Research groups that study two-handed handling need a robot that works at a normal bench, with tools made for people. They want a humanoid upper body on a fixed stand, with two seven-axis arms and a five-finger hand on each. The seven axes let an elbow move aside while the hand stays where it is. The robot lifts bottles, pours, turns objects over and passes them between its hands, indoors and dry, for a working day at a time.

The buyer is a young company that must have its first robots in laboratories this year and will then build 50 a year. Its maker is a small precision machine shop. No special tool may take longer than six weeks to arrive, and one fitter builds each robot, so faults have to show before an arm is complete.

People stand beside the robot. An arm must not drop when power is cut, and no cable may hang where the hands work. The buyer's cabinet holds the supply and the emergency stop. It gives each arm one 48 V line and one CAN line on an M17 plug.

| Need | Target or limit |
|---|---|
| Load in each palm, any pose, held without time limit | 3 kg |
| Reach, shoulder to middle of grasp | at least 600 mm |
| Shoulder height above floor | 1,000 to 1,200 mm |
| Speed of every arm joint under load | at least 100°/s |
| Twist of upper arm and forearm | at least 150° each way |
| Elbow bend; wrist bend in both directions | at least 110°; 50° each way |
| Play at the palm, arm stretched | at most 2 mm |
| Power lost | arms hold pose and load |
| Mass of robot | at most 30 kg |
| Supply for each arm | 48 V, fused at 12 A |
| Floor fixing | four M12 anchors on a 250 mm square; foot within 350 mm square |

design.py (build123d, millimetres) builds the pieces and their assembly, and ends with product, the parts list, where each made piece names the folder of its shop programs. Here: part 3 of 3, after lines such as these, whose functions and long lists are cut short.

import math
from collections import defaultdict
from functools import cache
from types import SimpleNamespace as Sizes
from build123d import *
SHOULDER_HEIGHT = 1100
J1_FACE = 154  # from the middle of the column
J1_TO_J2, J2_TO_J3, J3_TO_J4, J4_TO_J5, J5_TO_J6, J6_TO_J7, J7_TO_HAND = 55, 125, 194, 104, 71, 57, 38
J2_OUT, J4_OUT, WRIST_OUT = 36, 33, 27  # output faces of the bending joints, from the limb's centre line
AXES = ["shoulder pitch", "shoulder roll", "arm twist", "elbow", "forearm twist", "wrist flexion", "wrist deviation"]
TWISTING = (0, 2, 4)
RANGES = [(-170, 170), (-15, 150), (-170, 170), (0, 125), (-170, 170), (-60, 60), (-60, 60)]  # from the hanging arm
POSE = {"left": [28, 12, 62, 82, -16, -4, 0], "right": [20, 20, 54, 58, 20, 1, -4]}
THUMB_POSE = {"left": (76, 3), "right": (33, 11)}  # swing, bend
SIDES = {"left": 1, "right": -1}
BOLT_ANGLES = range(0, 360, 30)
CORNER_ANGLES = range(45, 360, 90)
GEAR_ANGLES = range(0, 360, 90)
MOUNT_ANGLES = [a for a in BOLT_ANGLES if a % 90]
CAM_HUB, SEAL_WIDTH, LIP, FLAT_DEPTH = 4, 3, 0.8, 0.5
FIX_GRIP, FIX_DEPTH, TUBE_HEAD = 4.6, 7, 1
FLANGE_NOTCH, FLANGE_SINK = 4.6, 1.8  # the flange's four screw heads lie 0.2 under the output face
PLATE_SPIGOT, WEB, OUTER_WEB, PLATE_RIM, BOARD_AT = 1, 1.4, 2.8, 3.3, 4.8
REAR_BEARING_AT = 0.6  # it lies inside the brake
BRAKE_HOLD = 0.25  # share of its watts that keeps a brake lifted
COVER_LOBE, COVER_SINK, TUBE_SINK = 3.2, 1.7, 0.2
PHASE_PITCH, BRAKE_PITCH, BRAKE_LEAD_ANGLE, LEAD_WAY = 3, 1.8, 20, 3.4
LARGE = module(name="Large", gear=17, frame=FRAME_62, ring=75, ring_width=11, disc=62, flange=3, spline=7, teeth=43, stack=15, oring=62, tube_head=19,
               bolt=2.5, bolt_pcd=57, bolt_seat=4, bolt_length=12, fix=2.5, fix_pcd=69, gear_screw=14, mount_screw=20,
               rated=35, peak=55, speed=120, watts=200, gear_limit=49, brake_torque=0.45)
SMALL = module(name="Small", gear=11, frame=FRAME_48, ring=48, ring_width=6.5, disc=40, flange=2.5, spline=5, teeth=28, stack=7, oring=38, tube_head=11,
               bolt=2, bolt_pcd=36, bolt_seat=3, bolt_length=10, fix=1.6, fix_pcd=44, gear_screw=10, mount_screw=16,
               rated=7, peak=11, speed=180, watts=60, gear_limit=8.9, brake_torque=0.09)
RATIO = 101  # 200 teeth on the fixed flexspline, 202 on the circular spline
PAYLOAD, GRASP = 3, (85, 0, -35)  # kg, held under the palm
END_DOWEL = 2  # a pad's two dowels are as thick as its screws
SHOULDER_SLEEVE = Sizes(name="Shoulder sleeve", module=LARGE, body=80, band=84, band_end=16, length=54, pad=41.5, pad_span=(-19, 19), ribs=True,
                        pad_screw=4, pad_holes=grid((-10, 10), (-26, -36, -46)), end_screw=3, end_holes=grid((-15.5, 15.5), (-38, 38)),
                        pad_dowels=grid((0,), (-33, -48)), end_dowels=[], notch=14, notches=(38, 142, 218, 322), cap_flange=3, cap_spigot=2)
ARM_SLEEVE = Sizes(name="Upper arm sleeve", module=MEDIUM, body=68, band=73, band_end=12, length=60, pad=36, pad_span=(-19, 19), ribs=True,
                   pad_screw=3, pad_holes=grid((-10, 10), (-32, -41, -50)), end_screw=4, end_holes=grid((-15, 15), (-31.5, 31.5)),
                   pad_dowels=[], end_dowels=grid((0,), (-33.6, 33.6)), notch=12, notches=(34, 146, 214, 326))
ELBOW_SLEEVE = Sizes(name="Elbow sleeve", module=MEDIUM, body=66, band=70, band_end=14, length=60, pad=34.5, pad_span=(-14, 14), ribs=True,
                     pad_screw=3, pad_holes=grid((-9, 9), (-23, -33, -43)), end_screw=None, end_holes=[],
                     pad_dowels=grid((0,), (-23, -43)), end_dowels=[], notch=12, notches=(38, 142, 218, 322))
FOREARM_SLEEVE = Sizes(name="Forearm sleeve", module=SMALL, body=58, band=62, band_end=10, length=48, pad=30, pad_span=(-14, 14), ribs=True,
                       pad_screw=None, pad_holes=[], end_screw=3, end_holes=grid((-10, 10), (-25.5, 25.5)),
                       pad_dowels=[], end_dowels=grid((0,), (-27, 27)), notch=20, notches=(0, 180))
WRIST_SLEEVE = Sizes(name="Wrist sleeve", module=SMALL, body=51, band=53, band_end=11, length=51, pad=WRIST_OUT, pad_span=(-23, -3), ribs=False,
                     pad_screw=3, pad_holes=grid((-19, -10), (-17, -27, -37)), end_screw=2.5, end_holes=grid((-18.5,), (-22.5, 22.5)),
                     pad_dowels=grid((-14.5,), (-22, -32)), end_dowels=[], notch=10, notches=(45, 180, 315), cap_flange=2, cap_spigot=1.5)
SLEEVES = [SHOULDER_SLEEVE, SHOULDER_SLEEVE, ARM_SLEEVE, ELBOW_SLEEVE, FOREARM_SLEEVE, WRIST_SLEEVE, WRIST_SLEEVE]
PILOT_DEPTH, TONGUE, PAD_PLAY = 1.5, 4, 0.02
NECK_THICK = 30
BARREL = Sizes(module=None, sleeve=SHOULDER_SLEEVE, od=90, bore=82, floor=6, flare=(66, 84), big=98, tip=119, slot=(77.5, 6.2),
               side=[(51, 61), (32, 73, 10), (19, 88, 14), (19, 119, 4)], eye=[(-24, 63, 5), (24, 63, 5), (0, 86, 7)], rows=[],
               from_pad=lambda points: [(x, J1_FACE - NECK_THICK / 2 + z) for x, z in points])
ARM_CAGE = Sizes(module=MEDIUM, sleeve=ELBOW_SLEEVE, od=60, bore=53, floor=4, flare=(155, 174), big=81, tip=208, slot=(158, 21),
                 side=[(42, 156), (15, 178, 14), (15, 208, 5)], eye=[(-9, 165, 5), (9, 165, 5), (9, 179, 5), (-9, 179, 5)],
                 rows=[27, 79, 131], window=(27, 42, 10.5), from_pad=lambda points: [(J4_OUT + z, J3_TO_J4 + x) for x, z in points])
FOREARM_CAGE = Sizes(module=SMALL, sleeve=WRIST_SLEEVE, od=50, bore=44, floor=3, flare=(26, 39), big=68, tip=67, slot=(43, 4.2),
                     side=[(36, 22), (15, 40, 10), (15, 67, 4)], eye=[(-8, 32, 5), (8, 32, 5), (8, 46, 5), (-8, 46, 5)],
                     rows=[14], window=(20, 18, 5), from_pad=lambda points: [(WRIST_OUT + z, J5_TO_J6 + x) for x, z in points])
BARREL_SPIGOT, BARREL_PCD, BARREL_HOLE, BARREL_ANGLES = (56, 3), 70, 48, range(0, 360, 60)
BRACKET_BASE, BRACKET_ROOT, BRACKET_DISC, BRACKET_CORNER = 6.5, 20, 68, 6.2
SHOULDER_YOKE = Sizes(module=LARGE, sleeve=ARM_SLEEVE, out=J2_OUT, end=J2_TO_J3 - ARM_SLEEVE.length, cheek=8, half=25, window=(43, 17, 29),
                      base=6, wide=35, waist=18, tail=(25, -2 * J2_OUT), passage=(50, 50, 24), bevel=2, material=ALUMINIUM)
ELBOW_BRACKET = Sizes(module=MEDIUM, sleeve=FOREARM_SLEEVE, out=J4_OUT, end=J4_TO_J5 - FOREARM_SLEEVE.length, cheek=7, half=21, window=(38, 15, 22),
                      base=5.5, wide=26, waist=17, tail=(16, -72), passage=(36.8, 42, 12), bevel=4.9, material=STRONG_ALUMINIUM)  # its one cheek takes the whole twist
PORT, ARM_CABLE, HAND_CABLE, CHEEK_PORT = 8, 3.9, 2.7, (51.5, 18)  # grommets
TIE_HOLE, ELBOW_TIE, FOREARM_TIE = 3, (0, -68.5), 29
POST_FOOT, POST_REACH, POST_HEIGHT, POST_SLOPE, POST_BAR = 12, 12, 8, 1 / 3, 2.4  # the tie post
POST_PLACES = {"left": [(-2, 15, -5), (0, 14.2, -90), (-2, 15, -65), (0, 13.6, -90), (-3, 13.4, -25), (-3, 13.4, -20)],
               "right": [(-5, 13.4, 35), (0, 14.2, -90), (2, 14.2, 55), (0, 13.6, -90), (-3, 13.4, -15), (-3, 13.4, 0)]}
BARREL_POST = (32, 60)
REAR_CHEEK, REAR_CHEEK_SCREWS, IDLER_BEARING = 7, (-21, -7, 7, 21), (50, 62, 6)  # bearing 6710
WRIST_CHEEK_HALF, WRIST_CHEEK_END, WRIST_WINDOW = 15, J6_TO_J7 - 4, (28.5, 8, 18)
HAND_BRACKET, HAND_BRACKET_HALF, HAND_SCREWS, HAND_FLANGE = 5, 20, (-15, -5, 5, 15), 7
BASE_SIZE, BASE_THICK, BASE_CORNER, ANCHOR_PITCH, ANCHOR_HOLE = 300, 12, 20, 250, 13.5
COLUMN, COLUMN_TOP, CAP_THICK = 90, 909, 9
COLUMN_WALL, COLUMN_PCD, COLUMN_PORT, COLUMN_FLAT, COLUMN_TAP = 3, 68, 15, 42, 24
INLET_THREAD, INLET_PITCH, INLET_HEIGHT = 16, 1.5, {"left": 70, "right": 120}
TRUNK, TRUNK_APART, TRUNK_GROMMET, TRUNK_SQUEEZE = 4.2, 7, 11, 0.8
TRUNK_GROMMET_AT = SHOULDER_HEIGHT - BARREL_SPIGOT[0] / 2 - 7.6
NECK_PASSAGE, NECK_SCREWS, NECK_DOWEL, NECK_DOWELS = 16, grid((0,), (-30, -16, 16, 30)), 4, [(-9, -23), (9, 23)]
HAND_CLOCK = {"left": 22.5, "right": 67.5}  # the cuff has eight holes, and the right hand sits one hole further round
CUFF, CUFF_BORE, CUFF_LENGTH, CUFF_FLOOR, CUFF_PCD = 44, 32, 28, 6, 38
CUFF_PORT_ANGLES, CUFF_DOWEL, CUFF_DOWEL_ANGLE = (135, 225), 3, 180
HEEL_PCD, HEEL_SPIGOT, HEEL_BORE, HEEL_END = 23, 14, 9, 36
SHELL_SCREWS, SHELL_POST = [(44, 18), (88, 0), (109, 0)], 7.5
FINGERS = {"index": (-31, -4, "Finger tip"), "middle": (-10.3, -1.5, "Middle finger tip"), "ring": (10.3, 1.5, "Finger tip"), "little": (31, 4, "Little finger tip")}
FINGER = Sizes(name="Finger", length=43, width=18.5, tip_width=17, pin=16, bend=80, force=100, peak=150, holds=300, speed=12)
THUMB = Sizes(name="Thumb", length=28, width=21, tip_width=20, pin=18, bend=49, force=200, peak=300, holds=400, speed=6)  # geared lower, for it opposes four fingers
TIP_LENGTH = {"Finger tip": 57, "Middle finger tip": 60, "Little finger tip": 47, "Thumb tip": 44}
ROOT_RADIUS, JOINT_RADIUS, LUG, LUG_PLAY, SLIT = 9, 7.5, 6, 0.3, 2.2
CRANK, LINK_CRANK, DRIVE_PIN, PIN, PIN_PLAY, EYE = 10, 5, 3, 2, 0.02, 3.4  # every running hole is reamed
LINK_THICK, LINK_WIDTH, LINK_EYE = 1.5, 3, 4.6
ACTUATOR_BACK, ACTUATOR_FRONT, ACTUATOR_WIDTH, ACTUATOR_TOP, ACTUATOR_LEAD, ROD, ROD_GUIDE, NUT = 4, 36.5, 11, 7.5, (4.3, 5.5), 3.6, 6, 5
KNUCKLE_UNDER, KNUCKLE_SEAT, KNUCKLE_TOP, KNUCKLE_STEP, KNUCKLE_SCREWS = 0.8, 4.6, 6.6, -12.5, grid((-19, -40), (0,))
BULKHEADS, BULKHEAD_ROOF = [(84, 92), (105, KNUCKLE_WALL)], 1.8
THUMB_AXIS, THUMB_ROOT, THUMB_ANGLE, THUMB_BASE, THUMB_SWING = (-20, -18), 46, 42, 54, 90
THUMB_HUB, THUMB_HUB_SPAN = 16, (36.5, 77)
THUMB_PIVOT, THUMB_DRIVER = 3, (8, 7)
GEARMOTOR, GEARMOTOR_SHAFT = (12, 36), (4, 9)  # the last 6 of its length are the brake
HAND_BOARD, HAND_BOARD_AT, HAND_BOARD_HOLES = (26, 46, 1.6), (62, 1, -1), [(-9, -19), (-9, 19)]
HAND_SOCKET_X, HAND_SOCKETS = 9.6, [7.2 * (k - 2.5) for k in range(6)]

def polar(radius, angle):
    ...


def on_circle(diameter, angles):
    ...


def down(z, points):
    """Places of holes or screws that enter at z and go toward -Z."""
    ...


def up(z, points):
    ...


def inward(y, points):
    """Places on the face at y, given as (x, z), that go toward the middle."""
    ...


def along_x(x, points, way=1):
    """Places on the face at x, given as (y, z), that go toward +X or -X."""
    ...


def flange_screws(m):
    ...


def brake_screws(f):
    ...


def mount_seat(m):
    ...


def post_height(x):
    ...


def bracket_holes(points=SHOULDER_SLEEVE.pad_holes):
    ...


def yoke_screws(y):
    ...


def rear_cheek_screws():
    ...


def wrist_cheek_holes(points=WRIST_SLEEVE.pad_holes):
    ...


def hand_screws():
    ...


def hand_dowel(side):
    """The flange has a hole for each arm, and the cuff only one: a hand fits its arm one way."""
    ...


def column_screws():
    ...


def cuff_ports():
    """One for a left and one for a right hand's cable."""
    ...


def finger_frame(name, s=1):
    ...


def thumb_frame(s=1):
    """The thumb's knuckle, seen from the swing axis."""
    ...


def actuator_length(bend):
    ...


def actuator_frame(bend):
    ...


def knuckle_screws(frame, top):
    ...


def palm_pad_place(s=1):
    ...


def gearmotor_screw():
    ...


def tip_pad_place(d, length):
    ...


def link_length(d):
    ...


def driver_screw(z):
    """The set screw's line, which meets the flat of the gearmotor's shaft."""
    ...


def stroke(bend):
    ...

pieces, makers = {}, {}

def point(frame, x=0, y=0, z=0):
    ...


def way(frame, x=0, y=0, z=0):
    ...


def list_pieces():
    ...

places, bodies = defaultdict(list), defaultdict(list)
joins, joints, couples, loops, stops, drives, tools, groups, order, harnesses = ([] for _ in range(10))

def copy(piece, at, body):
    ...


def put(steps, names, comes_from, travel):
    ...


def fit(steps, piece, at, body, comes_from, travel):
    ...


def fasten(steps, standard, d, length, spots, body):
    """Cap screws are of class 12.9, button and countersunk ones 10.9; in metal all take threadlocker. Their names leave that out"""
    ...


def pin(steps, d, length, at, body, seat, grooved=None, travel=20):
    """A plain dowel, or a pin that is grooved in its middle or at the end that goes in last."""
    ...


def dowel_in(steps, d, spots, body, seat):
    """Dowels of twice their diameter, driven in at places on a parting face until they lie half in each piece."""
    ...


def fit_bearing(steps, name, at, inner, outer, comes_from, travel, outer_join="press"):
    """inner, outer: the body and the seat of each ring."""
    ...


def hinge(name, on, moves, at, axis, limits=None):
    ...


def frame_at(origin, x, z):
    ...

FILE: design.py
def arm_frames(side):
    """For each joint the frame of its housing and of its output. The right arm is the left one's mirror image in each frame's XZ plane."""
    s, angle = SIDES[side], POSE[side]
    turns = [-angle[0], angle[1] - 90, angle[2] - 90, -angle[3], angle[4] + 90, angle[5], angle[6]]
    square = (0, 0, 1), (1, 0, 0)
    offsets = [frame_at((s * J1_FACE, 0, SHOULDER_HEIGHT), (0, -1, 0), (s, 0, 0)),
               frame_at((J2_OUT, 0, J1_TO_J2), *square), frame_at((J2_TO_J3, 0, -J2_OUT), *square),
               frame_at((J4_OUT, 0, J3_TO_J4), *square), frame_at((J4_TO_J5, 0, -J4_OUT), *square),
               frame_at((WRIST_OUT, 0, J5_TO_J6), *square), frame_at((J6_TO_J7, s * WRIST_OUT, -WRIST_OUT), (1, 0, 0), (0, s, 0))]
    fixed, moving = [], [Location()]
    for offset, turn in zip(offsets, turns):
        fixed.append(moving[-1] * offset)
        moving.append(fixed[-1] * Rot(0, 0, s * turn))
    return fixed, moving[1:]


def build_joint(side, index, fixed, moving, before, link):
    """One module in its sleeve, built on the bench."""
    s, name = SLEEVES[index], f"{side} {AXES[index]}"
    m, f, spin, steps = s.module, s.module.frame, f"{side} {AXES[index]} rotor", []
    jacket_at = fixed * Rot(0, 0, 90 if index in TWISTING else 0)
    if s is FOREARM_SLEEVE:  # its power plugs lie on the outside of the elbow, clear of the upper arm
        fixed = fixed * Rot(0, 0, 90 * SIDES[side])
    front, back, rear = way(fixed, z=1), way(fixed, z=-1), fixed * Pos(0, 0, m.z_plate)
    case = copy(f"{m.name} housing", fixed, before)
    shaft, plate, cover = copy(f"{m.name} motor shaft", fixed, spin), copy(f"Bearing plate {f.name}", rear, before), copy(f"Rear cover {f.name}", rear, before)
    steps.append({"put": [case]})
    coils = fit(steps, f"{m.name} stator", fixed, before, back, 40)
    fit_bearing(steps, f"Motor bearing {f.name}", fixed * Pos(0, 0, m.z_wall), (spin, shaft), (before, case), back, 45, "glue")
    put(steps, [shaft], back, 60)
    magnets = fit(steps, f"{m.name} rotor", fixed, spin, back, 40)
    coil, disc = copy(f"{m.name} brake", rear, before), copy(f"{m.name} brake disc", rear, spin)
    put(steps, [coil, disc], back, 20)
    fit_bearing(steps, f"Motor bearing {f.name}", rear * Pos(0, 0, REAR_BEARING_AT), (spin, shaft), (before, plate), back, 15)
    put(steps, [plate], back, 15)
    fasten(steps, "ISO10642", 2, 4, [rear * at for at in up(-WEB, brake_screws(f))], before)
    bush = fit(steps, f"Encoder bush {f.name}", rear, spin, back, 12)
    fast_ring = fit(steps, f"Motor encoder ring {f.name}", rear, spin, back, 12)
    cam = fit(steps, f"{m.name} wave generator", fixed, spin, front, 15)
    fasten(steps, "ISO4026", 2, 3, [fixed * at for at in along_x(f.bearing[0] / 2 - FLAT_DEPTH + 3, [(0, m.z_set_screw)], -1)], spin)
    seal = fit(steps, f"Lip seal {f.name}", fixed * Pos(0, 0, m.z_nose + LIP), spin, front, 10)
    fit(steps, f"{m.name} O-ring", fixed * Pos(0, 0, m.z_house + 0.4), before, front, 30)
    gear = [copy(f"{m.name} flexspline", fixed, before), copy(f"{m.name} crossed roller outer ring", fixed, before),
            copy(f"{m.name} crossed roller inner ring", moving, link), copy(f"{m.name} circular spline", moving, link)]
    put(steps, gear, front, 30)
    fasten(steps, "ISO4762", m.fix, m.gear_screw, [fixed * at for at in down(m.z_ring - m.fix - 0.2, on_circle(m.fix_pcd, GEAR_ANGLES))], before)
    flange = fit(steps, f"{m.name} output flange", moving, link, front, 10)
    fasten(steps, "ISO7045", 2, 5, [moving * at for at in down(-FLANGE_SINK, flange_screws(m))], link)
    tube = fit(steps, f"{m.name} cable tube", moving, link, front, 75)
    slow_ring = fit(steps, f"Output encoder ring {f.name}", rear, link, back, 20)
    spacer = fit(steps, f"Tube spacer {f.name}", rear, link, back, 20)
    board = fit(steps, f"Drive board {f.name}", rear * Pos(0, 0, -BOARD_AT) * Rot(180, 0, 0), before, back, 20)
    fit_bearing(steps, f"Tube bearing {f.name}", rear * Pos(0, 0, f.z_steady), (link, tube), (before, cover), back, 20, "glue")
    put(steps, [cover], back, 25)
    fasten(steps, "ISO7045", 2, f.cover_screw, [rear * at for at in up(f.z_rear + COVER_SINK, on_circle(f.screw_pcd, CORNER_ANGLES))], before)
    jacket = fit(steps, s.name, jacket_at, before, front, 70)
    fasten(steps, "ISO4762", m.fix, m.mount_screw, [fixed * at for at in down(mount_seat(m), on_circle(m.fix_pcd, MOUNT_ANGLES))], before)
    groups.append({"group": name, "steps": steps})
    joins.extend([[coils, case, "glue"], [magnets, shaft, "glue"], [bush, shaft, "glue"], [fast_ring, bush, "glue"], [seal, cam, "press"],
                  [cam, shaft, "glue"], [tube, flange, "glue"], [slow_ring, tube, "glue"], [spacer, tube, "glue"], [disc, shaft, "glue"]])

    axis = way(fixed, z=SIDES[side] * (-1 if index in (0, 3) else 1))
    hinge(name, before, link, point(fixed), axis, [limit - POSE[side][index] for limit in RANGES[index]])
    hinge(spin, before, spin, point(fixed), axis)
    couples.append({"follows": spin, "drive": name, "ratio": RATIO, "between": [cam, gear[3]], "unit": True})
    drives.append({"joint": name, "by": [coils, magnets], "rated": m.rated, "peak": m.peak, "speed": m.speed, "brake": True})
    return Sizes(name=name, module=m, fixed=fixed, moving=moving, rear=rear, steps=steps, board=board, cover=cover, stator=coils, brake=coil, sleeve=s,
                 sleeve_at=jacket_at, jacket=jacket, body=before, link=link)


def screw_pads(j, standard="ISO7380"):
    """Six screws through each tongue; they are longer where the large housing steps back."""
    s = j.sleeve
    length_at = lambda z: 10 if j.module is LARGE and z < LARGE.z_house - FIX_DEPTH else 8
    for side in (1, -1):
        for length in sorted({length_at(z) for _, z in s.pad_holes}):
            spots = inward(side * (s.pad + TONGUE), [(x, z) for x, z in s.pad_holes if length_at(z) == length])
            fasten(order, standard, s.pad_screw, length, [j.sleeve_at * at for at in spots], j.body)


def dowel_pad(j, tongue, frame, points):
    """Two dowels through the tongue on +Y set the axis before the screws go in. To free the sleeve they are driven through."""
    dowel_in(order, j.sleeve.pad_screw, [frame * at for at in inward(j.sleeve.pad, points)], j.body, tongue)


def tie_post(j, steps, seat, at):
    j.post, j.post_at = fit(steps, "Tie post", at, j.body, way(at, z=1), 15), at
    joins.append([j.post, seat, "glue"])


def bolt_on(j, thick):
    m = j.module
    return fasten(order, "ISO4762", m.bolt, m.bolt_length, [j.moving * at for at in down(min(thick, m.bolt_seat), on_circle(m.bolt_pcd, BOLT_ANGLES))], j.link)[0]

def build_arm(side):
    s = SIDES[side]
    fixed, moving = arm_frames(side)
    links = ["stand"] + [f"{side} {name}" for name in ("shoulder", "yoke", "upper arm", "elbow link", "forearm", "wrist", "hand")]
    j1, j2, j3, j4, j5, j6, j7 = chain = [build_joint(side, k, fixed[k], moving[k], links[k], links[k + 1]) for k in range(7)]
    out, back = (lambda j: way(j.fixed, z=1)), (lambda j: way(j.fixed, z=-1))
    arm = Sizes(side=side, joints=chain)
    for j, (x, y, heading) in zip(chain[1:], POST_PLACES[side]):
        tie_post(j, j.steps, j.cover, j.fixed * Pos(x, y, j.module.z_rear) * Rot(0, 0, heading) * Rot(180, 0, 0))

    barrel_at = j1.fixed * Pos(0, 0, NECK_THICK / 2 - J1_FACE) * Rot(0, 0, 90)
    arm.barrel = fit(order, "Barrel half", barrel_at, "stand", out(j1), 20)
    fasten(order, "ISO4762", 5, 16, [barrel_at * at for at in down(BARREL.floor, on_circle(BARREL_PCD, [a + 90 for a in BARREL_ANGLES]))], "stand")
    tie_post(j1, order, arm.barrel, barrel_at * Rot(0, 0, BARREL_POST[1]) * Pos(BARREL_POST[0], 0, BARREL.floor) * Rot(0, 0, 180))
    put(order, [f"@{j1.name}"], out(j1), 80)
    dowel_pad(j1, arm.barrel, barrel_at, BARREL.from_pad(SHOULDER_SLEEVE.pad_dowels))
    screw_pads(j1)
    arm.bracket = fit(order, "Shoulder bracket", j1.moving, j1.link, out(j1), 15)
    bolt_on(j1, BRACKET_BASE)

    cap = fit(j2.steps, "Shoulder idler cap", j2.fixed, j1.link, back(j2), 35)
    fasten(j2.steps, "ISO4762", 3, 8, [j2.fixed * at for at in up(-SHOULDER_SLEEVE.length - SHOULDER_SLEEVE.cap_flange, SHOULDER_SLEEVE.end_holes)], j1.link)
    put(order, [f"@{j2.name}"], out(j1), 70)
    dowel_pad(j2, arm.bracket, j1.moving, bracket_holes(SHOULDER_SLEEVE.pad_dowels))
    screw_pads(j2)

    def carry(y, piece, j, following):
        dowel_in(following.steps, END_DOWEL, [following.sleeve_at * at for at in up(-y.sleeve.length, y.sleeve.end_dowels)], j.link, following.jacket)
        name = fit(following.steps, piece, j.moving, j.link, back(following), 30)
        fasten(following.steps, "ISO4762", y.sleeve.end_screw, 12, [j.moving * at for at in yoke_screws(y)], j.link)
        put(order, [f"@{following.name}"], out(j), 90)
        bolt_on(j, y.cheek)
        return name

    arm.yoke = carry(SHOULDER_YOKE, "Shoulder yoke", j2, j3)
    behind = j2.moving * Pos(0, 0, -2 * J2_OUT)
    arm.rear_cheek = copy("Shoulder rear cheek", behind, j2.link)
    fit_bearing(order, "Idler bearing", behind * Pos(0, 0, -IDLER_BEARING[2]), (j1.link, cap), (j2.link, arm.rear_cheek), back(j2), 20, "glue")
    put(order, [arm.rear_cheek], back(j2), 20)
    fasten(order, "ISO4762", 3, 12, [behind * at for at in up(-REAR_CHEEK, rear_cheek_screws())], j2.link)
    arm.grommet = fit(order, "Shoulder grommet", behind * up(-REAR_CHEEK, [CHEEK_PORT])[0], j2.link, back(j2), 12)
    joins.append([arm.grommet, arm.rear_cheek, "snap"])

    arm.cage = fit(order, "Upper arm cage", j3.moving, j3.link, out(j3), 15)
    bolt_on(j3, ARM_CAGE.floor)
    put(order, [f"@{j4.name}"], out(j3), 60)
    dowel_pad(j4, arm.cage, j3.moving, ARM_CAGE.from_pad(ELBOW_SLEEVE.pad_dowels))
    screw_pads(j4, "ISO10642")
    arm.elbow = carry(ELBOW_BRACKET, "Elbow bracket", j4, j5)
    arm.forearm = fit(order, "Forearm cage", j5.moving, j5.link, out(j5), 15)
    bolt_on(j5, FOREARM_CAGE.floor)

    fit(j6.steps, "Wrist idler cap", j6.fixed, j5.link, back(j6), 20)
    fasten(j6.steps, "ISO10642", 2.5, 8, [j6.fixed * at for at in up(-WRIST_SLEEVE.length - WRIST_SLEEVE.cap_flange, WRIST_SLEEVE.end_holes)], j5.link)
    put(order, [f"@{j6.name}"], out(j5), 40)
    dowel_pad(j6, arm.forearm, j5.moving, FOREARM_CAGE.from_pad(WRIST_SLEEVE.pad_dowels))
    screw_pads(j6)
    cheek = fit(j7.steps, "Wrist cheek", j6.moving, j6.link, out(j6), 15)
    dowel_in(j7.steps, WRIST_SLEEVE.pad_screw, [j6.moving * at for at in down(0, wrist_cheek_holes(WRIST_SLEEVE.pad_dowels))], j6.link, cheek)
    fasten(j7.steps, "ISO10642", 3, 8, [j6.moving * at for at in down(TONGUE, wrist_cheek_holes())], j6.link)
    put(order, [f"@{j7.name}"], out(j6), 70)
    bolt_on(j6, TONGUE)
    behind = j6.moving * Pos(0, 0, -2 * WRIST_OUT)
    bush = fit(order, "Wrist bush", behind, j6.link, back(j6), 15)
    arm.wrist = fit(order, "Wrist rear cheek", behind, j6.link, back(j6), 15)
    joins.append([bush, arm.wrist, "press"])
    fasten(order, "ISO10642", 3, 8, [behind * at for at in up(-TONGUE, wrist_cheek_holes())], j6.link)
    fit(order, "Hand bracket", j7.moving, j7.link, out(j7), 15)
    bolt_on(j7, HAND_BRACKET)
    arm.hand = build_hand(side, j7.moving * Pos(J7_TO_HAND, 0, -WRIST_OUT), j7.link)
    put(order, [f"@{side} hand"], way(j7.moving, x=1), 30)
    arm.last = fasten(order, "ISO7380", 3, 10, [j7.moving * at for at in down(HAND_BRACKET, hand_screws())], j7.link)[0]
    return arm


def tip_bend(d, bend):
    """How far the crossed link bends the outer joint, and where its two pins then lie in the phalanx, as (x, z)."""
    root = polar(LINK_CRANK, 90 - FINGER.bend / 2 + bend)
    span = math.dist(root, (d.length, 0))
    toward_root = math.degrees(math.atan2(root[1], root[0] - d.length))
    angle = toward_root + math.degrees(math.acos((LINK_CRANK**2 + span**2 - link_length(d) ** 2) / (2 * LINK_CRANK * span)))
    x, z = polar(LINK_CRANK, angle)
    return 270 + FINGER.bend / 2 - angle, root, (d.length + x, z)


def build_digit(name, d, tip_piece, frame, body, bend, **joint):
    """Knuckle, actuator, phalanx, tip and crossed link, pinned together on the bench."""
    kind, steps = d.name, []
    case_body, rod_body, link_body, tip_body = f"{name} actuator", f"{name} rod", f"{name} link", f"{name} tip"
    curl, root, end = tip_bend(d, bend)
    inner, tail = frame * Rot(0, bend, 0), frame * actuator_frame(bend)
    outer, eye = inner * Pos(d.length, 0, 0) * Rot(0, curl, 0), tail * Pos(actuator_length(bend), 0, 0)
    root_at, end_at = inner * Pos(root[0], 0, root[1]), inner * Pos(end[0], 0, end[1])
    slant = math.degrees(math.atan2(root[1] - end[1], end[0] - root[0]))

    def cross_pin(at, size, length, on, seat):
        pin(steps, size, length, at * Pos(0, length / 2, 0) * Rot(90, 0, 0), on, seat, "end" if length == LUG else "middle")

    carrier = copy("Thumb knuckle" if d is THUMB else "Knuckle", frame, body)
    case, rod = copy(f"{kind} actuator case", tail, case_body), copy(f"{kind} actuator rod", eye, rod_body)
    steps.append({"put": [carrier]})
    put(steps, [case, rod], way(frame, z=-1), 20)
    cross_pin(tail, DRIVE_PIN, 10, body, carrier)
    fit(steps, f"{kind} link", root_at * Rot(0, slant, 0) * Rot(90, 0, 0) * Pos(0, 0, -LINK_THICK / 2), link_body, way(frame, z=1), 15)
    cross_pin(root_at, PIN, LUG, body, carrier)
    fit(steps, f"{kind} phalanx", inner, name, way(inner, z=1), 25)
    cross_pin(frame, DRIVE_PIN, d.pin, body, carrier)
    cross_pin(eye, DRIVE_PIN, FINGER.pin, rod_body, rod)
    tip = fit(steps, tip_piece, outer, tip_body, way(outer, x=1), 20)
    cross_pin(end_at, PIN, LUG, tip_body, tip)
    cross_pin(outer, PIN, d.pin, tip_body, tip)
    pad_at = outer * tip_pad_place(d, TIP_LENGTH[tip_piece])
    joins.append([fit(steps, "Finger pad", pad_at, tip_body, way(pad_at, z=-1), 5), tip, "glue"])
    groups.append({"group": name, "steps": steps})

    axis, limits = way(frame, y=1), [round(stroke(b) - stroke(bend), 3) for b in (0, d.bend)]
    hinge(f"{name} tail", body, case_body, point(tail), axis)
    joints.append({"name": name, "type": "slide", "on": case_body, "moves": rod_body, "at": point(eye), "axis": way(tail, x=-1), "range": limits, **joint})
    hinge(f"{name} knuckle", body, name, point(frame), axis)
    hinge(f"{name} outer joint", name, tip_body, point(outer), axis)
    hinge(f"{name} link", body, link_body, point(root_at), axis)
    loops.append({"between": [name, rod_body], "at": point(eye), "axis": axis})
    loops.append({"between": [link_body, tip_body], "at": point(end_at), "axis": axis})
    stops.extend({"joint": name, "at": limit, "between": [rod, case]} for limit in limits)
    drives.append({"joint": name, "by": [case, rod], "rated": d.force, "peak": d.peak, "speed": d.speed})
    return Sizes(case=case, at=tail)


def build_hand(side, flange_at, body):
    s, steps, thumb_steps, title = SIDES[side], [], [], side.title()
    at = flange_at * Rot(-s * HAND_CLOCK[side], 0, 0)
    hand = Sizes(at=at, flange_at=flange_at, palm=copy(f"{title} palm", at, body), actuators={})
    swing, bend = THUMB_POSE[side]
    steps.append({"put": [hand.palm]})
    for name, (_, _, tip) in FINGERS.items():  # they close to a fist once the thumb has swung aside
        frame = at * finger_frame(name, s)
        hand.actuators[name] = build_digit(f"{side} {name}", FINGER, tip, frame, body, 0, after={f"{side} thumb swing": -swing})
        put(steps, [f"@{side} {name}"], way(frame, x=1), 45)
        fasten(steps, "ISO10642", 2, 5, knuckle_screws(frame, KNUCKLE_SEAT + BULKHEAD_ROOF), body)

    axis_at, thumb = at * Pos(0, s * THUMB_AXIS[0], THUMB_AXIS[1]), f"{side} thumb base"
    hand.axis_at, hand.thumb_at = axis_at, axis_at * Rot(s * swing, 0, 0)
    base, frame = copy(f"{title} thumb base", hand.thumb_at, thumb), hand.thumb_at * thumb_frame(s)
    hand.actuators["thumb"] = build_digit(f"{side} thumb", THUMB, "Thumb tip", frame, thumb, bend)
    thumb_steps.append({"put": [base]})
    joins.append([fit(thumb_steps, "Thumb driver", hand.thumb_at, thumb, way(at, x=1), 10), base, "glue"])
    put(thumb_steps, [f"@{side} thumb"], way(frame, x=1), 45)
    fasten(thumb_steps, "ISO10642", 2, 8, knuckle_screws(frame, ROOT_RADIUS), thumb)
    groups.append({"group": thumb, "steps": thumb_steps})
    put(steps, [f"@{thumb}"], way(hand.thumb_at, y=-s), 40)
    hand.gearmotor, shaft = copy("Thumb gearmotor", axis_at, body), copy("Thumb gearmotor shaft", hand.thumb_at, thumb)
    put(steps, [hand.gearmotor, shaft], way(at, x=1), 55)
    fasten(steps, "ISO4762", 2, 5, [axis_at * gearmotor_screw()], body)
    fasten(steps, "ISO4026", 3, 5, [hand.thumb_at * p for p in driver_screw(FLAT_DEPTH - GEARMOTOR_SHAFT[0] / 2 - 5)], thumb)
    pin(steps, THUMB_PIVOT, 12, axis_at * Pos(CUFF_LENGTH + 0.5, 0, 0) * Rot(0, 90, 0), body, hand.palm, "end", 15)
    hinge(f"{side} thumb swing", body, thumb, point(axis_at, THUMB_HUB_SPAN[1]), way(at, x=s), (-swing, THUMB_SWING - swing))
    drives.append({"joint": f"{side} thumb swing", "by": [hand.gearmotor, shaft], "rated": 0.5, "peak": 0.8, "speed": 120, "brake": True})

    upright = frame_at((0, 0, 0), (0, 0, 1), (1, 0, 0))
    hand.cuff = fit(steps, "Cuff", at * upright, body, way(at, x=-1), 15)
    fasten(steps, "TAPPING", 2.9, 13, [at * p for p in along_x(CUFF_LENGTH - CUFF_FLOOR, on_circle(HEEL_PCD, CORNER_ANGLES))], body)
    hand.port_at, spare = [at * upright * port for port in cuff_ports()[::-s]]
    hand.grommet = fit(steps, "Cuff grommet", hand.port_at, body, way(hand.port_at, z=1), 12)
    joins.extend([[hand.grommet, hand.cuff, "snap"], [fit(steps, "Blind grommet", spare, body, way(spare, z=1), 12), hand.cuff, "snap"]])
    hand.board_at = at * Pos(HAND_BOARD_AT[0], s * HAND_BOARD_AT[1], HAND_BOARD_AT[2])
    hand.board = fit(steps, "Hand board", hand.board_at, body, way(at, z=1), 30)
    hand.board_screw = fasten(steps, "TAPPING", 2.2, 6.5, [hand.board_at * p for p in down(HAND_BOARD[2], HAND_BOARD_HOLES)], body)[0]
    fit(steps, f"{title} back shell", at, body, way(at, z=1), 30)
    fasten(steps, "TAPPING", 2.2, 9.5, [at * p for p in up(SHELL_POST - 3, [(x, s * y) for x, y in SHELL_SCREWS])], body)
    pad_at = at * palm_pad_place(s)
    joins.append([fit(steps, "Palm pad", pad_at, body, way(pad_at, z=-1), 5), hand.palm, "glue"])
    hand.flange = fit(steps, "Hand flange", flange_at * upright, body, way(at, x=-1), 15)
    dowel_in(steps, CUFF_DOWEL, [flange_at * upright * p for p in up(0, [hand_dowel(side)])], body, hand.flange)
    fasten(steps, "ISO10642", 3, 12, [flange_at * p for p in along_x(-HAND_FLANGE, on_circle(CUFF_PCD, CORNER_ANGLES))], body)
    groups.append({"group": f"{side} hand", "steps": steps})
    tools.append({"on": hand.palm, "at": point(at, *GRASP), "payload_kg": PAYLOAD})
    return hand


def build_stand():
    """The inlets' leads are drawn through the column while both its ends are open, and on through the neck as that is put on."""
    lift, drop, head = [0, 0, 1], [0, 0, -1], []
    order.append({"put": [copy("Column", Pos(0, 0, BASE_THICK), "stand")]})
    inlets = {side: fit(order, "Arm inlet", inward(COLUMN_FLAT, [(0, z)])[0], "stand", [0, 1, 0], 20) for side, z in INLET_HEIGHT.items()}
    head.append({"put": [copy("Neck plate", Pos(0, 0, COLUMN_TOP + CAP_THICK), "stand")]})
    cap = fit(head, "Column cap", Pos(0, 0, COLUMN_TOP), "stand", drop, 20)
    for x, y in NECK_DOWELS:
        pin(head, NECK_DOWEL, 16, Pos(x, y, COLUMN_TOP), "stand", cap)
    fasten(head, "ISO4762", 8, 25, up(COLUMN_TOP, NECK_SCREWS), "stand")
    groups.append({"group": "neck", "steps": head})
    put(order, ["@neck"], lift, 30)
    fasten(order, "ISO10642", 8, 25, down(COLUMN_TOP + CAP_THICK, column_screws()), "stand")
    order.append({"put": [copy("Trunk grommet", Pos(0, 0, TRUNK_GROMMET_AT), "stand")], "path": [[0, 0, 20], [40, 0, 0]]})
    joins.append(["Trunk grommet-1", "Neck plate-1", "press"])
    fit(order, "Base plate", Location(), "stand", drop, 20)
    fasten(order, "ISO10642", 8, 30, up(0, column_screws()), "stand")
    return inlets


# ================================================================ wiring
# Rails of each arm
#   48 V, 12 A   from the cabinet through the arm's M17 inlet. The cabinet has its 12 A slow fuse, a precharge resistor, the braking clamp and the contactor.
#                The stop button halts the drives on a ramp and then opens the contactor, and all seven joint brakes and the thumb's close.
#                The rail goes from drive to drive on XT30 plugs, with the CAN pair beside it: in AWG16 as far as J5, and from there in AWG22 behind the
#                5 A fuse F3 of each small drive. It ends on the hand board in fuse F1 (1.5 A) and the bus's 120 ohms.
#                Each drive takes its own current through fuse F1, which suits its motor leads, and its brake's through F2 (0.5 A).
#   12 V, 0.25 A from U4 of each drive board, for the gate driver.
#   12 V, 2.5 A  from U4 of the hand board, for five linear actuators and the thumb's gearmotor (J2 to J7, each with a 1 A fuse, on a one-wire bus).
#                The board stops the fingers when the thumb's actuator senses its peak force.
#   5 V, 0.2 A   from U3 of each drive board, for the motor's encoder.
#   3.3 V, 0.15 A  from U9 of each drive board and U3 of the hand board, for controller, CAN and the output's encoder.
# In each module the stator's leads go to J6 (bridge Q1 to Q6) and the brake's to J7 (Q7); they are threaded long through the board, soldered and cropped.
# J8 lifts the brake from a hand-held supply, which D4 keeps off the rail. The motor and output encoders are U6 and U7 on the board itself.
# Each harness is tied on both sides of its joint. Where it twists it has no braid, so that its wires wind round each other freely;
# in the open cage of the upper arm a loose sleeve guards them.
# The CAN pair is twisted all the way; a run that also holds the power wires names only its outer cover

ARM_WIRE, WRIST_WIRE, BUS_WIRE, BRAID, SHEATH = "AWG16 PTFE flex", "AWG22 PTFE flex", "AWG28 flex", "grey braid", "grey sleeve"
VOLTS, EFFICIENCY, BOARD_WATTS, HAND_WATTS = 48, 0.6, 1, 28  # the efficiency is that of bridge, motor and gear together
FUSED_RAIL = "+48V_FUSED"  # the rail on J2 of a small drive
TIE_BAR = 162  # the angle of a cage's rear bar
# Free lengths of each harness's runs
FREE_LENGTHS = {
    "left trunk": [1020, 64, 35, 50], "right trunk": [970, 48, 35, 50],
    "left shoulder pitch": [55, 85, 185, 102, 110], "right shoulder pitch": [55, 85, 185, 70, 90],
    "left shoulder roll": [25, 45, 105, 33, 50], "right shoulder roll": [20, 40, 94, 33, 50],
    "arm twist": [33, 26, 205, 80, 90],
    "left elbow": [30, 50, 76, 35, 60], "right elbow": [29, 45, 78, 35, 25],
    "forearm twist": [25, 22, 100, 50, 55],
    "left wrist flexion": [23, 45, 55, 45, 75], "right wrist flexion": [23, 40, 49, 45, 68],
    "left wrist deviation": [50, 45, 70, 55], "right wrist deviation": [21, 39, 70, 55],
    "left index": [25], "left middle": [24], "left ring": [23], "left little": [32],
    "right index": [32], "right middle": [29], "right ring": [29], "right little": [24], "thumb": [78], "thumb swing": [52],
    "motor 62": [16], "motor 48": [13], "brake 62": [10], "brake 48": [9],
}


def chain_amps(first):
    """Into a drive, when it and all beyond it give their rated torque at full speed."""
    modules = [s.module for s in SLEEVES[first:]]
    watts = sum(m.rated * math.radians(m.speed) / EFFICIENCY + BRAKE_HOLD * m.frame.brake_watts + BOARD_WATTS for m in modules)
    return round((watts + HAND_WATTS) / VOLTS, 1)


def harness(name, after, ends, holds, runs, wires, lengths=None):
    """A run is its first end or hold, the points along which it is led, and its last."""
    lengths = lengths or FREE_LENGTHS.get(name) or FREE_LENGTHS[name.split(" ", 1)[1]]
    rail = lambda pin: ends[pin.split(".")[0]].pop("rail", "+48V")
    wires = [[">".join(dict.fromkeys((rail(a), rail(b)))) if net == "+48V" else net, a, b, *kind] for net, a, b, *kind in wires]
    harnesses.append({"name": name, "after": after, "ends": ends, "holds": holds, "wires": wires,
                      "runs": [{**run, "via": [run["via"][0], length, *run["via"][1:]]} for run, length in zip(runs, lengths)]})


def run(cover, *via):
    return {"via": via, **({"cover": cover} if cover else {})}


def led(frame, *points):
    return [point(frame, *p) for p in points]


def held(frame, at, along, **by):
    return {**by, "at": point(frame, *at), "along": way(frame, *along)}


def sockets(j, role, after=None, toward=0, threaded=False):
    """A drive's power and bus plugs. An angled power plug leads toward +Y from J2, or toward -Y from J1. A threaded end gets its plugs in place."""
    more = {"keyed": "either socket serves as in or out"} | ({"after": after} if after else {}) | ({"fitted_in_place": True} if threaded else {})
    power = {"ref": "J2" if toward > 0 else "J1", "exit": way(j.fixed, y=toward)} if toward else {"ref": "J1" if role == "in" else "J2"}
    if j.module is SMALL and power["ref"] == "J2":
        power["rail"] = FUSED_RAIL
    return {f"power {role}": {"board": j.board, **power, **more}, f"bus {role}": {"board": j.board, "ref": "J3" if role == "in" else "J4", **more}}


def chain_wires(into, source=("power out.2", "power out.1", "bus out.1", "bus out.2"), sink=("power in.2", "power in.1", "bus in.1", "bus in.2")):
    amps, power = chain_amps(into), WRIST_WIRE if into > SLEEVES.index(FOREARM_SLEEVE) else ARM_WIRE
    kinds = [(f"{power} brown", amps), (f"{power} black", amps), (f"{BUS_WIRE} white", 0.05), (f"{BUS_WIRE} grey", 0.05)]
    return [[net, a, b, *kind] for net, a, b, kind in zip(("+48V", "GND", "CANH", "CANL"), source, sink, kinds)]


def unit_leads(name, after, unit, frame, at, out, row, pitch, socket, points, wires, lengths=None, cover=None):
    harness(name, after, {"unit": {"on": unit, "by": "lead", "at": point(frame, *at), "out": way(frame, *out), "row": way(frame, *row), "pitch": pitch}, "board": socket}, {},
            [run(cover, "unit", *points, "board")], [[net, f"unit.{k}", f"board.{k}", *kind] for k, (net, *kind) in enumerate(wires, 1)], lengths)


def wire_module(j):
    m, f, pads = j.module, j.module.frame, {"board": j.board, "out": way(j.fixed, z=1)}
    unit_leads(f"{j.name} motor", j.board, j.stator, j.fixed, (0, f.lead_r, m.z_coil_end), (0, 0, -1), (1, 0, 0), PHASE_PITCH, pads | {"ref": "J6"}, led(j.rear, (0, f.pad_r, -1)),
               [(net, f"AWG22 PTFE {colour}", round(m.watts / VOLTS, 1)) for net, colour in zip("UVW", ("red", "yellow", "black"))], FREE_LENGTHS[f"motor {f.name}"], "sleeve")
    at = j.rear * Rot(0, 0, BRAKE_LEAD_ANGLE - 90)
    unit_leads(f"{j.name} brake", j.board, j.brake, at, (0, f.lead_r, f.brake / 2), (0, 0, -1), (1, 0, 0), BRAKE_PITCH, pads | {"ref": "J7"}, led(at, (0, f.pad_r, -1)),
               [(net, f"AWG26 PTFE {colour}", round(f.brake_watts / VOLTS, 2)) for net, colour in (("COIL", "red"), ("BRAKE", "blue"))], FREE_LENGTHS[f"brake {f.name}"], "sleeve")


def wire_hand(side, hand):
    s = SIDES[side]
    for k, name in enumerate(("index", "thumb swing", "middle", "thumb", "ring", "little")[::s]):
        wires = [(f"+12V_{k + 2}", f"{BUS_WIRE} red", 0.35), ("GND", f"{BUS_WIRE} black", 0.35), ("DATA", f"{BUS_WIRE} yellow", 0.01)]
        socket = {"board": hand.board, "ref": f"J{k + 2}", "keyed": "any socket serves: all lie on one bus"}
        if name == "thumb swing":
            unit_leads(f"{side} {name}", hand.board_screw, hand.gearmotor, hand.axis_at, (THUMB_HUB_SPAN[1] + 20, s * 1.2, GEARMOTOR[0] / 2), (0, 0, 1), (1, 0, 0), 0.8,
                       socket, led(hand.at, (97, -s * 18.8, 8), (93, -s * 18, 14), (82, -s * 14, 14)), wires)
            continue
        actuator, (aside, high) = hand.actuators[name], ACTUATOR_LEAD
        if name == "thumb":
            aside *= s
            points = led(hand.at, (43, -s * 13, -6), (50, -s * 7, 10), (63, 0, 12.5))
        else:
            points = led(hand.at, (74, HAND_SOCKETS[k] + 2 * math.copysign(1, HAND_SOCKETS[k]), 13))
        unit_leads(f"{side} {name}", hand.board_screw, actuator.case, actuator.at, (ACTUATOR_BACK, aside, high), (-1, 0, 0), (0, 0, 1), 0.8, socket, points, wires)


def over_cover(j, *points):
    """Points given by x, y and their height over a module's rear cover."""
    return led(j.fixed, *[(x, y, j.module.z_rear - height) for x, y, height in points])


def on_post(j):
    middle, bundle = POST_REACH / 2 - 1, HAND_CABLE if j.module is SMALL else ARM_CABLE
    return held(j.post_at, (middle, 0, post_height(middle) + 0.6 * bundle), (1, 0, POST_SLOPE), tie=j.post)


def through_bore(k, j, following, laid, done, hold, to_hold, to_power, to_bus, toward):
    """Across a twisting joint: from the tie post along the axis through the cable tube, to a tie on the link."""
    m, f = j.module, j.module.frame
    if toward:
        post, to_axis, high = held(j.fixed, (0, 0, m.z_rear - 5.5), (0, 0, 1), tie=j.post), [], 12 if m is SMALL else 13
        from_power, from_bus = over_cover(j, (3 - f.power_r, 11 * toward, high), (-6, 6 * toward, high), (-2, toward, high - 1)), over_cover(j, (1, -f.bus_r / 2, high - 1))
    else:  # J1's post stands far back in the barrel, which lengthens the stretch that twists
        post, to_axis = on_post(j), over_cover(j, (0, 0, 32))
        from_power, from_bus = led(j.post_at, (-4, 0, 20)), over_cover(j, (-8, -8, 22)) + led(j.post_at, (-4, -3, 20))
    harness(j.name, laid, sockets(j, "out", laid, toward) | sockets(following, "in", done, -1, True), {"post": post, "hold": {"after": done} | hold},
            [run(None, "power out", *from_power, "post"), run("twisted", "bus out", *from_bus, "post"),
             run(SHEATH if j.sleeve is ARM_SLEEVE else None, "post", *to_axis, *led(j.fixed, (0, 0, m.z_rear + 5), (0, 0, -3)), *to_hold, "hold"),
             run(SHEATH if m is SMALL else BRAID, "hold", *to_power, "power in"), run("twisted", "hold", *to_bus, "bus in")], chain_wires(k + 1))


def loop_runs(j, points, toward=1):
    """Behind a bending joint: the two pairs meet on the tie post, and go on in a braided loop to the link."""
    f, entry = j.module.frame, led(j.post_at, (-4, 0, POST_HEIGHT + 1.5))
    round_the_plugs = over_cover(j, (4 - f.power_r, -11, 13), (-5, -3, 11), (-7, 9, 9)) if toward < 0 else []
    return [run(None, "power out", *round_the_plugs, *entry, "post"), run("twisted", "bus out", *over_cover(j, (-3, -5, 8), (-6, 7, 6)), *entry, "post"),
            run(BRAID, "post", *points, "hold")]


def round_the_back(k, j, far_end, laid, done, hold, to_hold, to_power, to_bus):
    harness(j.name, laid, sockets(j, "out", done, 1, threaded="by" in hold) | far_end, {"post": on_post(j) | {"after": done}, "hold": hold | {"after": done}},
            [*loop_runs(j, to_hold), run(None, "hold", *to_power, "power in"), run("twisted", "hold", *to_bus, "bus in")], chain_wires(k + 1))


def wire_arm(arm, inlet):
    s, side, hand, world = SIDES[arm.side], arm.side, arm.hand, Location()
    j1, j2, j3, j4, j5, j6, j7 = arm.joints
    for j in arm.joints:
        wire_module(j)
    wire_hand(side, hand)

    z, x = INLET_HEIGHT[side], s * TRUNK_APART / 2
    leads = {"on": inlet, "by": "lead", "at": [0, COLUMN_FLAT - 8, z], "out": [0, -1, 0], "row": [1, 0, 0], "pitch": 3}
    harness(f"{side} trunk", "@neck", {"inlet": leads} | sockets(j1, "in", threaded=True),
            {"hold": held(world, (x, 0, TRUNK_GROMMET_AT + TRUNK_GROMMET / 2), (0, 0, 1), by="Trunk grommet-1", after="Trunk grommet-1"),
             "fork": held(j1.fixed, (-10, -14, LARGE.z_rear - 45), (0, 0, 1))},
            [run("braid", "inlet", [4 * x, 0, z + 45], [x, 0, COLUMN_TOP - 40], [x, 0, COLUMN_TOP + 40], "hold"), run("braid", "hold", "fork"),
             run(None, "fork", "power in"), run("twisted", "fork", "bus in")], chain_wires(0, [f"inlet.{k}" for k in (1, 2, 3, 4)]))

    through_bore(0, j1, j2, j1.jacket, arm.last, held(j1.moving, (-15, -s * 35, 21), (0, -s * 0.35, 1), tie=arm.bracket),
                 led(j1.moving, (-3, -s * 10, 10), (-11, -s * 25, 11)),
                 led(j2.fixed, (-26, s * 37, -66), (-28, s * 26, -86), *[(-26, 0, -89)] * (s > 0), (-22, -18, -85)),
                 led(j2.fixed, (-26, s * 37, -66), (-20, s * 28, -88), (-4, s * 12 - 14, -90)), 0)
    round_the_back(1, j2, sockets(j3, "in", arm.yoke, -1), arm.yoke, arm.last,
                   held(j2.moving, (*CHEEK_PORT, -2 * J2_OUT - REAR_CHEEK / 2), (0, 0, 1), by=arm.grommet), led(j2.post_at, (26, 0, 25)) + led(j2.moving, (45, 16, -100)),
                   led(j2.moving, (53, 16, -57)), led(j2.moving, (54, 18, -59), (57, 19, -48), (58, 18, -39)))
    through_bore(2, j3, j4, arm.yoke, arm.last, held(j3.moving, (*polar(ARM_CAGE.bore / 2 - 2.1, TIE_BAR), ARM_CAGE.rows[2] - 8), (0, 0, 1), tie=arm.cage), led(j3.moving, (0, 0, 55)),
                 led(j4.fixed, (-38, -15, -52), (-28, -21, -60), (-18, -18, -68)), led(j4.fixed, (-38, -15, -52), (-24, -23, -58), (-8, -24, -68)), 1)
    round_the_back(3, j4, sockets(j5, "in", arm.elbow, s), arm.elbow, arm.last,
                   held(j4.moving, (ELBOW_BRACKET.end - ELBOW_BRACKET.base - 2.3, *ELBOW_TIE), (0, 0, 1), tie=arm.elbow), led(j4.moving, (36, 0, -88)),
                   led(j4.moving, (45, s * 9, -52)), over_cover(j5, (12, 10 * s - 10, 5), (5, -17, 9)) if s > 0 else [])
    through_bore(4, j5, j6, arm.elbow, arm.last, held(j5.moving, (2 - FOREARM_CAGE.bore / 2, 0, FOREARM_TIE + 1), (-0.2, 0, 1), tie=arm.forearm, after=arm.forearm),
                 led(j5.moving, (0, 0, 12), (-10, 0, 21)),
                 over_cover(j6, (-26, -3, 1.6), (-20, -9, 1.6), (-14, -13, 7)), over_cover(j6, (-27, -1, 1.6), (-20, -7, 1), (-9, -15, 2), (-4, -16, 8)), -s)
    round_the_back(5, j6, sockets(j7, "in", arm.last, s), arm.last, arm.last,
                   held(j6.moving, (WRIST_WINDOW[0] + 2.5, -s * 7, -2 * WRIST_OUT - TONGUE / 2), (0.4, 0, 1), tie=arm.wrist), led(j6.moving, (22, -s * 2, -68)),
                   led(j7.fixed, (-25, s * 20, -44), (-20, s * 17, -57)), led(j7.fixed, (-28, s * 16, -42), (-26, s * 2, -50), (-20, -9, -49), (-8, -17, -54)))
    harness(j7.name, hand.board_screw, sockets(j7, "out", arm.last, -s) | {"hand": {"board": hand.board, "ref": "J1", "fitted_in_place": True}},
            {"post": on_post(j7) | {"after": arm.last}, "hold": held(hand.port_at, (0, 0, -3), (0, 0, -1), by=hand.grommet)},
            [*loop_runs(j7, led(hand.port_at, (-1, 0, 10)), -s), run(None, "hold", *led(hand.at, (21, 0, 0), (34, 0, 1)), "hand")],
            chain_wires(7, sink=[f"hand.{k}" for k in (1, 2, 3, 4)]))



def reach(side, angles, grip=None):
    """Joint values that bring an arm to the given angles, and bend its fingers by grip."""
    values = {f"{side} {axis}": to - drawn for axis, to, drawn in zip(AXES, angles, POSE[side])}
    if grip is not None:
        swing, bend = THUMB_POSE[side]
        values |= {f"{side} {finger}": round(stroke(grip), 2) for finger in FINGERS}
        values |= {f"{side} thumb": round(stroke(grip / 10) - stroke(bend), 2), f"{side} thumb swing": 80 - swing}
    return values


def copies(name):
    piece = makers[name]()
    return [at * piece for at in places[name]]


if __name__ == "__main__":
    list_pieces()
    for side, inlet in build_stand().items():
        wire_arm(build_arm(side), inlet)

    assembly = Compound(children=[
        *copies("Base plate"),  # Base plate
        *copies("Column"),  # Column
        *copies("Column cap"),  # Column cap
        *copies("Neck plate"),  # Neck plate
        *copies("Barrel half"),  # Barrel half
        *copies("Shoulder bracket"),  # Shoulder bracket
        *copies("Shoulder yoke"),  # Shoulder yoke
        *copies("Shoulder rear cheek"),  # Shoulder rear cheek
        *copies("Upper arm cage"),  # Upper arm cage
        *copies("Forearm cage"),  # Forearm cage
        *copies("Wrist cheek"),  # Wrist cheek
        *copies("Wrist rear cheek"),  # Wrist rear cheek
        *copies("Hand bracket"),  # Hand bracket
        *copies("Hand flange"),  # Hand flange
        *copies("Elbow bracket"),  # Elbow bracket
        *copies("Shoulder sleeve"),  # Shoulder sleeve
        *copies("Upper arm sleeve"),  # Upper arm sleeve
        *copies("Elbow sleeve"),  # Elbow sleeve
        *copies("Forearm sleeve"),  # Forearm sleeve
        *copies("Wrist sleeve"),  # Wrist sleeve
        *copies("Shoulder idler cap"),  # Shoulder idler cap
        *copies("Wrist idler cap"),  # Wrist idler cap
        *copies("Large housing"),  # Large housing
        *copies("Medium housing"),  # Medium housing
        *copies("Small housing"),  # Small housing
        *copies("Large output flange"),  # Large output flange
        *copies("Medium output flange"),  # Medium output flange
        *copies("Small output flange"),  # Small output flange
        *copies("Bearing plate 62"),  # Bearing plate 62
        *copies("Bearing plate 48"),  # Bearing plate 48
        *copies("Rear cover 62"),  # Rear cover 62
        *copies("Rear cover 48"),  # Rear cover 48
        *copies("Large motor shaft"),  # Large motor shaft
        *copies("Medium motor shaft"),  # Medium motor shaft
        *copies("Small motor shaft"),  # Small motor shaft
        *copies("Large cable tube"),  # Large cable tube
        *copies("Medium cable tube"),  # Medium cable tube
        *copies("Small cable tube"),  # Small cable tube
        *copies("Encoder bush 62"),  # Encoder bush 62
        *copies("Encoder bush 48"),  # Encoder bush 48
        *copies("Tube spacer 62"),  # Tube spacer 62
        *copies("Tube spacer 48"),  # Tube spacer 48
        *copies("Wrist bush"),  # Wrist bush
        *copies("Drive board 62"),  # Drive board 62
        *copies("Drive board 48"),  # Drive board 48
        *copies("Hand board"),  # Hand board
        *copies("Cuff"),  # Cuff
        *copies("Left palm"),  # Left palm
        *copies("Right palm"),  # Right palm
        *copies("Left back shell"),  # Left back shell
        *copies("Right back shell"),  # Right back shell
        *copies("Left thumb base"),  # Left thumb base
        *copies("Right thumb base"),  # Right thumb base
        *copies("Finger phalanx"),  # Finger phalanx
        *copies("Thumb phalanx"),  # Thumb phalanx
        *copies("Finger tip"),  # Finger tip
        *copies("Middle finger tip"),  # Middle finger tip
        *copies("Little finger tip"),  # Little finger tip
        *copies("Thumb tip"),  # Thumb tip
        *copies("Tie post"),  # Tie post
        *copies("Knuckle"),  # Knuckle
        *copies("Thumb knuckle"),  # Thumb knuckle
        *copies("Finger link"),  # Finger link
        *copies("Thumb link"),  # Thumb link
        *copies("Thumb driver"),  # Thumb driver
        *copies("Finger pad"),  # Finger pad
        *copies("Palm pad"),  # Palm pad
        *copies("Large flexspline"),  # Large flexspline
        *copies("Large circular spline"),  # Large circular spline
        *copies("Large crossed roller inner ring"),  # Large crossed roller inner ring
        *copies("Large crossed roller outer ring"),  # Large crossed roller outer ring

        *copies("Large wave generator"),  # Large wave generator
        *copies("Large stator"),  # Large stator
        *copies("Large rotor"),  # Large rotor
        *copies("Large O-ring"),  # Large O-ring
        *copies("Large brake"),  # Large brake
        *copies("Large brake disc"),  # Large brake disc
        *copies("Medium flexspline"),  # Medium flexspline
        *copies("Medium circular spline"),  # Medium circular spline
        *copies("Medium crossed roller inner ring"),  # Medium crossed roller inner ring
        *copies("Medium crossed roller outer ring"),  # Medium crossed roller outer ring
        *copies("Medium wave generator"),  # Medium wave generator
        *copies("Medium stator"),  # Medium stator
        *copies("Medium rotor"),  # Medium rotor
        *copies("Medium O-ring"),  # Medium O-ring
        *copies("Medium brake"),  # Medium brake
        *copies("Medium brake disc"),  # Medium brake disc
        *copies("Small flexspline"),  # Small flexspline
        *copies("Small circular spline"),  # Small circular spline
        *copies("Small crossed roller inner ring"),  # Small crossed roller inner ring
        *copies("Small crossed roller outer ring"),  # Small crossed roller outer ring
        *copies("Small wave generator"),  # Small wave generator
        *copies("Small stator"),  # Small stator
        *copies("Small rotor"),  # Small rotor
        *copies("Small O-ring"),  # Small O-ring
        *copies("Small brake"),  # Small brake
        *copies("Small brake disc"),  # Small brake disc
        *copies("Motor bearing 62 inner ring"),  # Motor bearing 62 inner ring
        *copies("Motor bearing 62 outer ring"),  # Motor bearing 62 outer ring
        *copies("Motor bearing 48 inner ring"),  # Motor bearing 48 inner ring
        *copies("Motor bearing 48 outer ring"),  # Motor bearing 48 outer ring
        *copies("Tube bearing 62 inner ring"),  # Tube bearing 62 inner ring
        *copies("Tube bearing 62 outer ring"),  # Tube bearing 62 outer ring
        *copies("Tube bearing 48 inner ring"),  # Tube bearing 48 inner ring
        *copies("Tube bearing 48 outer ring"),  # Tube bearing 48 outer ring
        *copies("Idler bearing inner ring"),  # Idler bearing inner ring
        *copies("Idler bearing outer ring"),  # Idler bearing outer ring
        *copies("Lip seal 62"),  # Lip seal 62
        *copies("Motor encoder ring 62"),  # Motor encoder ring 62
        *copies("Output encoder ring 62"),  # Output encoder ring 62
        *copies("Lip seal 48"),  # Lip seal 48
        *copies("Motor encoder ring 48"),  # Motor encoder ring 48
        *copies("Output encoder ring 48"),  # Output encoder ring 48
        *copies("Finger actuator case"),  # Finger actuator case
        *copies("Finger actuator rod"),  # Finger actuator rod
        *copies("Thumb actuator case"),  # Thumb actuator case
        *copies("Thumb actuator rod"),  # Thumb actuator rod
        *copies("Thumb gearmotor"),  # Thumb gearmotor
        *copies("Thumb gearmotor shaft"),  # Thumb gearmotor shaft
        *copies("Trunk grommet"),  # Trunk grommet
        *copies("Shoulder grommet"),  # Shoulder grommet
        *copies("Cuff grommet"),  # Cuff grommet
        *copies("Blind grommet"),  # Blind grommet
        *copies("Arm inlet"),  # Arm inlet
        *copies("Pin 4x16"),  # Pin 4x16
        *copies("Cap screw M8x25"),  # Cap screw M8x25
        *copies("Countersunk screw M8x25"),  # Countersunk screw M8x25
        *copies("Countersunk screw M8x30"),  # Countersunk screw M8x30
        *copies("Countersunk screw M2x4"),  # Countersunk screw M2x4
        *copies("Set screw M2x3"),  # Set screw M2x3
        *copies("Cap screw M2.5x14"),  # Cap screw M2.5x14
        *copies("Pan screw M2x5"),  # Pan screw M2x5
        *copies("Pan screw M2x14"),  # Pan screw M2x14
        *copies("Cap screw M2.5x20"),  # Cap screw M2.5x20
        *copies("Cap screw M2x12"),  # Cap screw M2x12
        *copies("Cap screw M2x20"),  # Cap screw M2x20
        *copies("Cap screw M1.6x10"),  # Cap screw M1.6x10
        *copies("Pan screw M2x12"),  # Pan screw M2x12
        *copies("Cap screw M1.6x16"),  # Cap screw M1.6x16
        *copies("Cap screw M5x16"),  # Cap screw M5x16
        *copies("Pin 4x8"),  # Pin 4x8
        *copies("Button screw M4x8"),  # Button screw M4x8
        *copies("Button screw M4x10"),  # Button screw M4x10
        *copies("Cap screw M2.5x12"),  # Cap screw M2.5x12
        *copies("Cap screw M3x8"),  # Cap screw M3x8
        *copies("Pin 2x4"),  # Pin 2x4
        *copies("Cap screw M4x12"),  # Cap screw M4x12
        *copies("Cap screw M3x12"),  # Cap screw M3x12
        *copies("Pin 3x6"),  # Pin 3x6
        *copies("Countersunk screw M3x8"),  # Countersunk screw M3x8
        *copies("Cap screw M2x10"),  # Cap screw M2x10
        *copies("Countersunk screw M2.5x8"),  # Countersunk screw M2.5x8
        *copies("Button screw M3x8"),  # Button screw M3x8
        *copies("Grooved pin 3x10"),  # Grooved pin 3x10
        *copies("Grooved pin 2x6"),  # Grooved pin 2x6
        *copies("Grooved pin 3x16"),  # Grooved pin 3x16
        *copies("Grooved pin 2x16"),  # Grooved pin 2x16
        *copies("Countersunk screw M2x5"),  # Countersunk screw M2x5
        *copies("Grooved pin 3x18"),  # Grooved pin 3x18
        *copies("Grooved pin 2x18"),  # Grooved pin 2x18
        *copies("Countersunk screw M2x8"),  # Countersunk screw M2x8
        *copies("Cap screw M2x5"),  # Cap screw M2x5
        *copies("Set screw M3x5"),  # Set screw M3x5
        *copies("Grooved pin 3x12"),  # Grooved pin 3x12
        *copies("Tapping screw 2.9x13"),  # Tapping screw 2.9x13
        *copies("Tapping screw 2.2x6.5"),  # Tapping screw 2.2x6.5
        *copies("Tapping screw 2.2x9.5"),  # Tapping screw 2.2x9.5
        *copies("Countersunk screw M3x12"),  # Countersunk screw M3x12
        *copies("Button screw M3x10"),  # Button screw M3x10
    ])

    product = {
        "name": "Dual seven-axis robot arm with harmonic joint modules",
        "yearly": 50,
        "pieces": pieces,
        "bodies": bodies,
        "joins": joins,
        "joints": joints,
        "stops": stops,
        "loops": loops,
        "couples": couples,
        "drives": drives,
        "tools": tools,
        "harnesses": harnesses,
        "order": groups + order,
        "show": [{"move": reach("left", [35, 14, 0, 45, 0, 15, 10], 0) | reach("right", [35, 14, 0, 45, 0, 15, 10], 0), "seconds": 1.4},
                 {"move": reach("left", [45, 8, 5, 35, 0, -10, -10], 35) | reach("right", [45, 8, 5, 35, 0, -10, -10], 35), "seconds": 1},
                 {"move": reach("left", [70, 55, -25, 90, -70, 30, -25]) | reach("right", [30, 25, 20, 80, 90, -25, 25]), "seconds": 1.6},
                 {"move": reach("left", [45, 8, 5, 20, 0, -35, 35], 0) | reach("right", [45, 8, 5, 20, 0, 35, -35], 0), "seconds": 1.4},
                 {"move": {drive["joint"]: 0 for drive in drives}, "seconds": 1.2}],
        "stands": False,  # four M12 anchors hold it; without them an outstretched load would tip it
        "mounted": ["Base plate-1"],
        "spec": {"grams": 27000, "volts": VOLTS},  # an estimate: two arms of 5.6 kg, two hands of 0.5 kg and a stand of 14.8 kg
    }
